**Product**
A single-use tip comb: a strip of eight closed sleeves that covers the magnetic rods of a bead extractor, over one column of a 96-well deep plate.

**Who needs it, and why**
Laboratories extracting nucleic acids. The rods must move beads from well to well without touching a sample. Gloved users change the comb after every run.

**Must fit**
- Carrier slot: 12.2 mm wide, 1.8 mm high, 90 mm deep, open at the front. Its ledges are 9.8 mm apart, with 0.5 mm lead-ins at the front.
- The slot's roof has one 3.5 mm hole on the centreline, 4 mm behind the carrier's flat front face. That face continues above the roof.
- Eight rods, 3.4 mm across, at 9 mm pitch. The first is 13 mm behind the front face; lowered, all end 43 mm below the roof. They lift clear of the slot while a comb is changed.
- Plate to ANSI/SLAS 4, with square wells 8.2 mm across.

**Targets**
- Tips reach at least 36 mm below the plate's rim.
- With the comb resting on the ledges, sleeves stay 0.5 mm or more from the well walls, and the rods run free.
- Goes in and out with one hand, without tools. Thumb force at most 10 N.
- Once home, stays put under a 10 N pull.
- Projects at most 25 mm in front of the carrier.
- No sleeve leaks at 30 kPa of air for 5 s.
- Mass at most 6 g.
- Beads visible through the sleeves.

**Environment**
- Stored down to -80 °C; autoclaved once at 121 °C for 20 minutes. Unloaded in both cases.
- Loaded and released at room temperature.
- Wetted by water, ethanol, isopropanol and salt buffers.

**Business**
- 2,000,000 a year.
- Unit cost at most $0.12, before packing.

# The design

## What the instrument leaves open

The carrier fixes the pitch, the slot and the hole. I take the comb's upper face in use, where the rods enter, as the datum and call it the mouth face.

A flange 11.8 mm wide and 1.5 mm thick has 0.2 mm of side play each way and 0.3 mm in height. A 3 mm pin in the 3.5 mm hole, with the comb against a stop, leaves 0.25 mm of play lengthwise. The sleeves have to absorb both.

The load cases are:

- a 10 N pull on the seated comb
- a thumb releasing it, at up to 10 N
- a push against the stop, which I also take as 10 N

Heat and cold act on an unloaded part, so the retention must rest without strain.

## Eight sleeves between rod and well

Each sleeve measures 6.5 mm outside at the root and 5.4 mm where its dome begins, with a 0.6 mm wall. The bore runs from 5.4 mm at the mouth to 4.2 mm at the dome.

- **Well side:** (8.2 - 6.5)/2 = 0.85 mm. Less 0.25 mm of play, 0.6 mm remains.
- **Rod side:** the bore is 4.2 mm across at the rod's end, so the gap is 0.4 mm. Side and lengthwise play combine to √(0.2² + 0.25²) = 0.32 mm, which leaves under 0.1 mm for shrinkage and lean.
- **Thicker wall:** 1 mm round the same bore makes the sleeve 7.1 mm across at the well's rim, 36 mm from the tip. After play about 0.3 mm remains, so it fails.
- **More taper:** 1° a side leaves about 0.47 mm after play if the sleeves go in as far as the webs between them. I use about 0.77°.

The tip lies 45.8 mm below the mouth face. The bore ends at 45.2 mm, at least 2.2 mm beyond the rod. A 0.5 mm chamfer leads each rod in, and the gap round it lets air pass, so a withdrawing rod can't lift the comb by suction.

## A strip that runs between the ledges

A plinth 8 mm wide stands on the flange and passes between the ledges. Webs 0.8 mm thick join neighbouring sleeve roots and stiffen the strip. They end 5 mm from the mouth face, so 45.8 - 5 = 40.8 mm of sleeve can enter a well.

Pockets 2 mm deep between the mouths keep the plinth from becoming a thick bar that would sink and bow as it cools. Beside the latch the plinth widens to 9.4 mm, because the latch window takes its middle away. It runs into the handle with 0.7 mm fillets, which sit in the ledges' lead-ins.

## Holding 10 N without a 10 N insertion

| Option | Result at the brief's limits |
|---|---|
| Friction in the slot | To hold 10 N it must also drag at about 10 N on the way in, and the squeezed plastic relaxes |
| Separate steel spring | Two million extra parts and fittings a year against a $0.12 target, with steel beside magnets |
| Moulded leaf rooted beside the last sleeve | The pin is only 5 mm from the root. Sinking it 1.9 mm with a thumb 15 mm out strains a 1 mm leaf by about 8.5%; PP snap arms are held to about 6% |
| Moulded leaf rooted in the handle | The pin is 20 mm from the root, beyond the thumb, so it moves further than the thumb does |

I choose the last. A pull on the comb also puts this leaf in tension, so it can't buckle.

The pin stands 1.6 mm proud and must sink about 1.9 mm to pass under the roof with 0.3 mm to spare, even when the comb rides against it. A slope 0.4 mm high on its nose side forgives a slightly short pinch. Once home, the leaf springs back to its moulded shape and holds no stress that could creep.

Two lugs, 1.7 mm proud and 4 mm behind the pin's axis, meet the carrier's front face and set the mouths under the rods. At 5 N each, applied at the tip, a lug's root sees 6 × 5 × 1.7/(1.5 × 3.3²) = 3 MPa.

## The leaf under the thumb

Just behind the lugs' stop faces the leaf cranks to a pad 1.6 mm proud of the mouth face, so a thumb reaches it before the side walls. The leaf is 1.5 mm thick at the tongue, 1 mm at the pad and 1.7 mm at the root. The taper spreads the bending.

- **Pinch:** I estimate 2.5 N at mid-pad. Root stress is 6 × 2.5 × 9.9/(4 × 1.7²) = 13 MPa, against a yield of about 30 MPa. The thumb may also press at the pad's rear end. With the root only 5 mm behind that end I estimate 10 to 12 N, which is over the limit, so the root lies 7 mm behind it. The leaf's swing grows with the square of that length, which leaves 12 × (5/7)² = 6 N, and 6 × 6 × 7/(4 × 1.7²) = 22 MPa at the root. The price is 2 mm more handle, which levers about 10% harder on the neck.
- **Pull:** the force runs near the mouth face, 1.1 mm from the pad's mid-thickness. Where the pad is 4.2 mm wide, 10/4.2 + 6 × 10 × 1.1/4.2 = 18 MPa.

The pin's 1° draft makes it bear at the hole's edge, near the leaf's plane, which keeps that lever short.

Cheeks on both sides of the spring stand 0.8 mm below the pad's face and catch a thumb that presses on. When pressed, the tongue's tip comes out about 0.8 mm beyond the deck on the sleeves' side. A U-shaped guard, 1.7 mm proud of the deck, keeps a finger off it.

The handle is 22.5 mm long, and its deck curves 1.5 mm away from the mouth face at the end to give the forefinger a hold.

## One material, one shot

Polystyrene softens below 121 °C. Polycarbonate costs more and is at risk of cracking in alcohol under stress. Clear medical polypropylene withstands the autoclave and the liquids, and it bends well enough for the leaf.

Thermoforming can't make the sleeves. Each has about 800 mm² of wall, drawn from at most 9 × 11.8 = 106 mm² of sheet, so a 1.5 mm sheet would thin to 0.2 mm.

Injection moulding suits the volume. With eight cavities, two million combs take 250,000 shots a year.

| Region of the one piece | Material | Process | What it asks of the shape |
|---|---|---|---|
| Sleeves | PP medical, clear | Injection moulding, cooled core pins | Even 0.6 mm wall; bore under 12 diameters long; taper inside and out |
| Flange and plinth | Same shot | Parted at the mouth face | 1° draft; pockets opening to the mouth side |
| Latch | Same shot | Cavity steel reaches through a window in the deck | No deck over the leaf; 3° shut-off faces; pin cored from its back |
| Gates | Same shot | Two edge gates, 1.5 × 0.9 mm | Each midway along four sleeves; stubs sunk in 0.3 mm recesses, clear of the slot |

Everything pulls along the sleeves, so the mould needs no slides. The combs shrink onto the core pins and are pushed off at the flat land round each mouth.

## From mould to carrier

There are no bought parts and nothing is joined. The comb is moulded in a clean room, degated, cooled flat, checked for leaks and lean, and bagged. The user pinches the pad, slides the comb 83.5 mm to the lugs and lets go.

## Check against the brief

| Target | Verdict |
|---|---|
| Fits slot, hole and pitch | Met in nominal size; flange bow to be tested, as the slot has only 0.3 mm of spare height |
| Reach of 36 mm | Open: met only if the carrier's ledges are at most 8.3 mm thick, which the buyer has to confirm; the webs allow 40.8 mm |
| 0.5 mm to well walls | Met in a nominal plate: 0.6 mm at the root, resting on the ledges. Missed at the limit of SLAS 4: a well 0.35 mm off centre leaves 0.25 mm, so the root must be slimmer; lean of the sleeves to be tested |
| Rods run free | To be tested: under 0.1 mm is left after play; if a rod touches, the bore must widen toward the dome |
| One hand, at most 10 N | To be tested: an estimated 6 N at the pad's rear end and 2.5 N at mid-pad |
| Holds 10 N | To be tested: 18 MPa in the leaf, but an estimated 25 to 31 MPa in the pin's root fillet, which reaches yield; that 0.2 mm fillet must grow first |
| Projects at most 25 mm | Met: 22.5 mm |
| No leak at 30 kPa | To be tested |
| At most 6 g | Met: about 5 g, of which the sleeves are 3.1 g |
| Beads visible | Met: clear PP, 0.6 mm thick |
| -80 °C and 121 °C | To be tested for warp and for cracking when handled cold; the latch rests unstrained |
| Wetting liquids | Met by the choice of PP |
| 2,000,000 a year | Met: 250,000 shots from eight cavities leave 126 s for each |
| $0.12 | Not costed, so a moulder's quote is needed; served by one piece, one shot, thin walls and no slides |

Three more points stay open:

- **Roll in the slot:** if one flange margin lifts 0.3 mm, the tips swing about 0.3/11.8 × 44 = 1.1 mm and touch the rods. The comb depends on resting on both ledges. The forces that lift it have to be worked out against its 5 g; if they win, the flange needs a hold-down.
- **Pressing too hard:** pressed on as far as the cheeks, the leaf may pass yield near its root, soonest with the thumb at the pad's rear end. A hard, narrow tool can miss the cheeks and set the leaf. The cheeks must be raised as far as a full release allows, and the instructions must rule out tools.
- **Levering the handle:** 10 N across its end may pass yield in the neck's fillets, and bending it toward the mouth side draws the pin partly out of its hole. The neck must be made taller beside the latch.

design.py (build123d, millimetres) builds the pieces and their assembly, and ends with product, the parts list, where each made piece names the folder of its shop programs. Its other words: bodies: what moves as one, the first standing still; order: each copy with the way it comes from, and how far; show: about six seconds of the product at work; stands: false if it is held, hung or bolted down; part_of: the larger machine; limbs: a latch, tab or flap that bends as part of its piece; yearly: how many are made in a year; spec: the ratings, loads, sizes and flows of such a product.

FILE: design.py
"""8-strip tip comb with a thumb latch: one polypropylene moulding, tips up."""
from math import radians, sqrt, tan

from build123d import *


# The origin lies on the mouth face, on the axis of the sleeve next to the nose.
WALL = 1
DRAFT = 1
SHUT_OFF = 3  # draft round the latch, where steel shuts on steel
EDGE_R, CORNER_R = 0.2, 0.4

# Sleeves: one column of a 96-well deep plate (ANSI/SLAS 4)
COUNT, PITCH = 8, 9
HEIGHT = 45.8
ROOT_D, TIP_D, DOME_H = 6.5, 5.4, 2
SLEEVE_WALL = 0.6
LEAD_IN = 0.5  # chamfer at each mouth
WEB_TOP = 5
WEB_T = 0.8

# Flange and plinth: they run in the grooves of the instrument's carrier
WIDTH, FLANGE_T = 11.8, 1.5
NOSE_X, NOSE_R = -7.5, 1
PLINTH_X, DECK_Z = -4.4, 3
PLINTH_W, POCKET_W = 8, 6.4
COLLAR_R = 3.6  # land round each mouth
NECK_W, NECK_R = 9.4, 0.7  # the plinth widens beside the latch and is rounded into the handle

# Two gate marks, each in the middle of four sleeves
GATES = (1.5 * PITCH, (COUNT - 2.5) * PITCH)
GATE_W, GATE_H, GATE_STUB = 1.5, 0.9, 0.25  # what is left of each gate
RECESS, RECESS_R = 0.3, 6  # the stubs lie sunk in the flange's far edge, clear of the groove

# Handle, with two lugs that stop on the carrier's front face
SHOULDER_X, END_X = 76, 98.5
SWEEP_L, SWEEP_H = 5.5, 1.5
LUG_H, LUG_ROOT, LUG_TIP = 1.7, 3.3, 2.2
SIDE_WALL = 1.5  # as far as the cheeks; the lugs are as thick
HOLLOW_R = 1.2  # where the neck's rails run into the side walls

# Latch: the pin springs into a hole in the carrier, one pitch past the last sleeve.
# Its draft makes it bear on the hole's edge, in line with the leaf, so that a pull doesn't lift it.
PIN_X, PIN_D, PIN_H, PIN_LEAD = COUNT * PITCH, 3, 1.6, 0.4
PIN_CORE_D = 1.4  # the pin is cored from its back
TONGUE_T, LEAF_T, PAD_Z = 1.5, 1, -1.6
SCOOP_X, SCOOP_R = 85, 18
TAPER_X, BACK_R = 82.8, 20  # the leaf thickens from the pad toward its root, so that it bends evenly
LEAF_ROOT_X, SLIT_R = 92, 0.55  # it runs free between the cheeks as far as this
CRANK_X, CRANK_ANGLE, CRANK_R = 76.8, 45, 1
FLARE_X, FLARE_L = 79.3, 1.6
TONGUE_W, PAD_W, LEAF_W = 3.8, 4.8, 4
GAP, WINDOW_W = 0.7, 7.2  # round the tongue, and across the window at the pad
CHEEK_X = 85.7
CHEEK_GAP, CHEEK_T, CHEEK_Z = 1.2, 0.7, -0.8  # a thumb that presses on lands on the cheeks' edges
GUARD_R, GUARD_LEG, GUARD_TOP = 3.6, 1, 4.7
PRESS_ANGLE = 6.2  # the leaf's swing that sinks the pin a good 0.3 below the mouth face

SLEEVES = [(i * PITCH, 0) for i in range(COUNT)]
FROM_LEFT = (Align.MIN, Align.CENTER)
UPRIGHT = (Align.CENTER, Align.CENTER, Align.MIN)


def outline(side, round_nose=False):
    """A plan that is the same on both sides of the strip, from the corners of one side."""
    x, y = side[0]
    with BuildSketch() as plan:
        with BuildLine():
            Polyline(*side, *((u, -v) for u, v in reversed(side)), close=not round_nose)
            if round_nose:
                ThreePointArc((x, -y), (x - y, 0), (x, y))
        make_face()
    return plan.sketch


def drafted(plan, z0, z1, angle, true_at=0):
    """A prism from z0 to z1 that has its plan at the height true_at; a positive angle narrows it upward."""
    with BuildPart() as prism:
        with BuildSketch(Plane.XY.offset(z0)):
            add(plan)
        extrude(amount=z1 - z0, dir=(0, 0, 1))
        draft(prism.faces().filter_by(lambda f: abs(f.normal_at().Z) < 0.5), Plane.XY.offset(true_at), angle)
    return prism.part


def sleeve_form(inset, z0):
    """A tapered finger from z0 up, with a spherical cap: the sleeve's outside or, with an inset, its bore."""
    slope = (ROOT_D - TIP_D) / 2 / (HEIGHT - DOME_H - DECK_Z)
    dome_r = (TIP_D**2 / 4 + DOME_H**2) / (2 * DOME_H) - inset
    r, apex = TIP_D / 2 - inset, HEIGHT - inset
    z = apex - dome_r + sqrt(dome_r**2 - r**2)
    with BuildPart() as finger:
        with BuildSketch(Plane.XZ):
            with BuildLine():
                Polyline((0, apex), (0, z0), (r + slope * (z - z0), z0), (r, z))
                RadiusArc((r, z), (0, apex), -dome_r)
            make_face()
        revolve(axis=Axis.Z)
    return finger.part


def bores():
    """The rooms for the eight rods, each with its lead-in."""
    room = sleeve_form(SLEEVE_WALL, 0)
    r = room.bounding_box().max.X
    with BuildPart() as rooms:
        with Locations(*SLEEVES):
            add(room)
            Cone(r + LEAD_IN, r - LEAD_IN, 2 * LEAD_IN, align=UPRIGHT)
    return rooms.solids()


def coring():
    """Pockets between the mouths; the last takes the leaf's tip."""
    with BuildSketch() as plan:
        Rectangle(PIN_X, POCKET_W, align=FROM_LEFT)
        with Locations(*SLEEVES):
            Circle(COLLAR_R, mode=Mode.SUBTRACT)
        fillet(plan.vertices(), CORNER_R)
    with BuildPart() as pockets:
        add([drafted(face, 0, DECK_Z - WALL, DRAFT) for face in plan.faces()])
    return [s.fillet(EDGE_R, s.edges().group_by(Axis.Z)[-1]) for s in pockets.solids()]


def under_deck(plan, inset=0):
    """All within a plan from the mouth face up to the deck, swept up at its end, or to an inset below it."""
    deck, top = DECK_Z - inset, DECK_Z + SWEEP_H - inset
    with BuildPart() as block:
        with BuildSketch(Plane.XZ):
            with BuildLine():
                Polyline((END_X, top), (END_X, 0), (NOSE_X, 0), (NOSE_X, deck), (END_X - SWEEP_L, deck))
                TangentArc((END_X - SWEEP_L, deck), (END_X, top), tangent=(1, 0))
            make_face()
        extrude(amount=WIDTH, both=True)
        add(drafted(plan, 0, top, DRAFT), mode=Mode.INTERSECT)
        rim = block.edges().filter_by(lambda e: e.bounding_box().min.Z > deck - EDGE_R)
        fillet(rim.sort_by_distance((END_X, 0, top))[:1], EDGE_R)  # runs on round both sides
    return block.part


def spine():
    """Plinth, neck and handle as one block."""
    plinth, neck, handle = PLINTH_W / 2, NECK_W / 2, WIDTH / 2
    side = [(PLINTH_X + plinth, plinth), (PIN_X - PITCH, plinth), (PIN_X - GUARD_R, neck),
            (SHOULDER_X, neck), (SHOULDER_X, handle), (END_X, handle)]
    with BuildSketch() as plan:
        add(outline(side, round_nose=True))
        fillet(plan.vertices().filter_by(lambda v: v.X > 0 and abs(v.Y) < neck + EDGE_R), NECK_R)
        fillet(plan.vertices().filter_by(lambda v: abs(v.Y) > handle - EDGE_R), CORNER_R)
    return under_deck(plan.sketch)


def hollow():
    """The handle's hollow; its side walls thin where the cheeks begin."""
    front, rear = WIDTH / 2 - SIDE_WALL, WIDTH / 2 - WALL
    side = [(SHOULDER_X + WALL, front), (CHEEK_X - 2 * WALL, front), (CHEEK_X, rear), (END_X - WALL, rear)]
    with BuildSketch() as plan:
        add(outline(side))
        fillet(plan.vertices().group_by(Axis.X)[-1], CORNER_R)
        fillet(plan.vertices().filter_by(lambda v: v.X <= CHEEK_X), HOLLOW_R)
    return under_deck(plan.sketch, WALL)


def leaf_plan(extra=0):
    """The leaf in plan, with some extra all round: a round-ended tongue, the thumb pad and the spring behind it."""
    side = [(PIN_X, TONGUE_W), (FLARE_X, TONGUE_W), (FLARE_X + FLARE_L, PAD_W), (CHEEK_X, LEAF_W), (END_X, LEAF_W)]
    return outline([(x, width / 2 + extra) for x, width in side], round_nose=True)


def window_plan(end_x):
    """The opening in the deck: round the tongue, wider at the pad, narrower between the cheeks."""
    tongue, pad, cheek = TONGUE_W / 2 + GAP, WINDOW_W / 2, LEAF_W / 2 + CHEEK_GAP
    return outline([(PIN_X, tongue), (FLARE_X - GAP, tongue), (FLARE_X + FLARE_L - GAP, pad),
                    (CHEEK_X, pad), (CHEEK_X, cheek), (end_x, cheek)], round_nose=True)


def through_deck(plan):
    """The room that the cavity's steel takes within a plan, from the pad's face up."""
    return drafted(plan, PAD_Z, GUARD_TOP, -SHUT_OFF)


def above_leaf(prism, back=False):
    """All of a prism that lies above the leaf's face, or above its back: tongue, crank, pad and scoop."""
    tongue_z, pad_z, heel_x, r = (TONGUE_T, PAD_Z + LEAF_T, TAPER_X, BACK_R) if back else (0, PAD_Z, SCOOP_X, SCOOP_R)
    crank_x = CRANK_X + tongue_z * tan(radians(CRANK_ANGLE / 2))
    tip, crank = (PIN_X - GUARD_R, tongue_z), (crank_x, tongue_z)
    pad, heel = (crank_x + (tongue_z - pad_z) / tan(radians(CRANK_ANGLE)), pad_z), (heel_x, pad_z)
    lip = (heel_x + r, pad_z + r)
    with BuildPart() as form:
        with BuildSketch(Plane.XZ):
            with BuildLine():
                FilletPolyline(tip, crank, pad, heel, radius=(CRANK_R + tongue_z, CRANK_R))
                TangentArc(heel, lip, tangent=(1, 0))
                Polyline(lip, (tip[0], lip[1]), tip)
            make_face()
        extrude(amount=WIDTH, both=True)
        add(prism, mode=Mode.INTERSECT)
    return form.part


def pin_core():
    """The blind hole that keeps the latch pin's walls even."""
    with BuildSketch() as plan:
        with Locations((PIN_X, 0)):
            Circle(PIN_CORE_D / 2)
    return drafted(plan.sketch, WALL - PIN_H, DECK_Z, -DRAFT)


def make_tip_comb():
    with BuildSketch() as flange:
        add(outline([(NOSE_X, WIDTH / 2), (SHOULDER_X + WALL, WIDTH / 2)]))
        fillet(flange.vertices().group_by(Axis.X)[0], NOSE_R)
    guard = outline([(PIN_X, GUARD_R), (PIN_X + GUARD_LEG, GUARD_R)], round_nose=True)
    cheeks = outline([(x, LEAF_W / 2 + CHEEK_GAP + CHEEK_T) for x in (CHEEK_X, END_X)])
    with BuildSketch() as slit:
        add(window_plan(LEAF_ROOT_X))
        add(leaf_plan(), mode=Mode.SUBTRACT)
        fillet(slit.vertices().group_by(Axis.X)[-1], SLIT_R)
    with BuildSketch() as pin:
        with Locations((PIN_X, 0)):
            Circle(PIN_D / 2)
    sleeve = sleeve_form(0, DECK_Z)

    with BuildPart() as comb:
        # Flange, plinth and handle, hollowed from the mouth side
        add(drafted(flange.sketch, 0, FLANGE_T, DRAFT))
        fillet(comb.edges().group_by(Axis.Z)[-1].sort_by(Axis.X)[:-1], EDGE_R)
        add(spine())
        add([hollow(), *coring()], mode=Mode.SUBTRACT)

        # Gate stubs, each in its recess
        with Locations([(x, WIDTH / 2 - RECESS, 0) for x in GATES]):
            with Locations((0, RECESS_R, 0)):
                Cone(RECESS_R, RECESS_R + FLANGE_T * tan(radians(DRAFT)), FLANGE_T, align=UPRIGHT, mode=Mode.SUBTRACT)
            Box(GATE_W, 2 * GATE_STUB, GATE_H, align=UPRIGHT)

        # Stop lugs on the side walls
        for y in ((WIDTH - SIDE_WALL) / 2, (SIDE_WALL - WIDTH) / 2):
            with BuildSketch(Plane((SHOULDER_X, y, 0))):
                Rectangle(LUG_ROOT, SIDE_WALL, align=FROM_LEFT)
            with BuildSketch(Plane((SHOULDER_X, y, -LUG_H))):
                Rectangle(LUG_TIP, SIDE_WALL - 2 * LUG_H * tan(radians(DRAFT)), align=FROM_LEFT)
            loft(ruled=True)

        # Latch: guard, cheeks and leaf as solid blocks; the slit frees the leaf, and its back is cut to thickness
        add(drafted(guard, DECK_Z, GUARD_TOP, DRAFT, DECK_Z))
        add(above_leaf(drafted(cheeks, CHEEK_Z, DECK_Z, -DRAFT)))
        add(above_leaf(drafted(leaf_plan(GAP / 2), PAD_Z, DECK_Z, DRAFT)))
        add(through_deck(slit.sketch), mode=Mode.SUBTRACT)
        add(above_leaf(through_deck(window_plan(END_X)), back=True), mode=Mode.SUBTRACT)

        # Latch pin, rounded at its root, cored, and with its lead-in toward the nose
        add(drafted(pin.sketch, -PIN_H, 0, -DRAFT))
        fillet(comb.edges().sort_by_distance((PIN_X, PIN_D / 2, 0))[0], EDGE_R)
        add(pin_core(), mode=Mode.SUBTRACT)
        with BuildSketch(Plane.XZ):
            with Locations((PIN_X, -PIN_H)):
                Polygon((0, 0), (-PIN_D / 2, PIN_LEAD), (-PIN_D / 2, 0), align=None)
        extrude(amount=PIN_D, both=True, mode=Mode.SUBTRACT)

        # Sleeves, webs and bores
        with Locations(*SLEEVES):
            add(sleeve)
        fillet([comb.edges().sort_by_distance((x, ROOT_D / 2, DECK_Z))[0] for x, _ in SLEEVES], EDGE_R)
        with BuildSketch(Plane.XY.offset(DECK_Z)):
            Rectangle((COUNT - 1) * PITCH, WEB_T, align=FROM_LEFT)
        extrude(amount=WEB_TOP - DECK_Z, taper=DRAFT)
        add(bores(), mode=Mode.SUBTRACT)
    return comb.part


if __name__ == "__main__":
    assembly = Compound(children=[
        Location((0, 0, LUG_H)) * make_tip_comb(),  # Tip comb-1
    ])

COMB = "Tip comb-1"
PIVOT_X, PIVOT_Z = LEAF_ROOT_X - SLIT_R, 0.5  # the middle of the leaf's root
LEAF_REACH = (PAD_W + TONGUE_W + 2 * GAP) / 4  # between the pad's edge and the neck's rail
THUMB = [(FLARE_X + SCOOP_X) / 2, 0, PAD_Z + LUG_H]  # the middle of the pad, with the forefinger under the deck
GRIP = [END_X - SWEEP_L / 2, 0, LUG_H + DECK_Z + SWEEP_H / 4]  # on the swept end of the deck
STROKE = SHOULDER_X - NOSE_X
product = {
    "name": "8-strip tip comb for a deep-well plate",
    "yearly": 2000000,
    "pieces": {"Tip comb": {"folder": "tip_comb", "material": "PP medical", "finish": "clear"}},
    "bodies": {"comb": [COMB]},
    # The leaf bends in a curve, not about one line. The range ends where the pin is free;
    # a harder thumb goes on until it lands on the cheeks, lugs and side walls
    "limbs": [{"name": "latch", "of": COMB,
               "box": [[PIN_X - (TONGUE_W + GAP) / 2, -LEAF_REACH, PAD_Z - GAP], [PIVOT_X, LEAF_REACH, TONGUE_T + EDGE_R]],
               "at": [PIVOT_X, 0, PIVOT_Z], "axis": [0, 1, 0], "range": [0, PRESS_ANGLE]}],
    "order": [{"put": [COMB]}],
    "show": [{"move": {"latch": PRESS_ANGLE}, "seconds": 2}, {"move": {"latch": 0}, "seconds": 1},
             {"move": {"latch": PRESS_ANGLE}, "seconds": 2}, {"move": {"latch": 0}, "seconds": 1}],
    "stands": False,  # in use it hangs, tips down, by its flange in the instrument's carrier
    "part_of": "magnetic bead extractor",
    "spec": {
        "size": [END_X - NOSE_X, WIDTH, HEIGHT + LUG_H], "grams": 5,
        "mates": [[COMB, "pitch 9"]],
        "wetted": [COMB], "meets": ["water", "ethanol", "autoclave"], "range_c": [-80, 121],  # unloaded; the latch is worked at room temperature
        "loads": [{"on": COMB, "newtons": 10, "way": [-1, 0, 0], "at": [PIN_X + PIN_D / 2, 0, LUG_H - PIN_H / 2]}],
        "acts": [
            {"act": "lift", "mate": "bag", "grip": COMB, "at": GRIP, "by": ["weight"],
             "curve": [[0, 0.05], [50, 0.05]], "source": "worked"},
            {"act": "press latch", "joint": "latch", "from": 0, "to": PRESS_ANGLE, "grip": COMB, "at": THUMB, "hold": COMB,
             "by": ["latch"], "curve": [[0, 0], [PRESS_ANGLE, 2.5]], "source": "worked"},
            {"act": "slide into carrier, latch pressed", "mate": "comb carrier", "grip": COMB, "at": THUMB, "by": ["flange rubbing in the carrier's grooves"],
             "curve": [[0, 0], [5, 0.5], [STROKE - 0.5, 2], [STROKE, 10]], "source": "usual values"},
            {"act": "tug to test latch", "mate": "comb carrier", "grip": COMB, "at": GRIP, "by": ["pin against the carrier's hole"],
             "curve": [[0, 1], [0.3, 2], [0.6, 10]], "source": "usual values"},
            {"act": "pull out of carrier, latch pressed", "mate": "comb carrier", "grip": COMB, "at": THUMB, "by": ["flange rubbing in the carrier's grooves"],
             "curve": [[0, 2.5], [1, 2], [STROKE, 0]], "source": "usual values"}]},
}
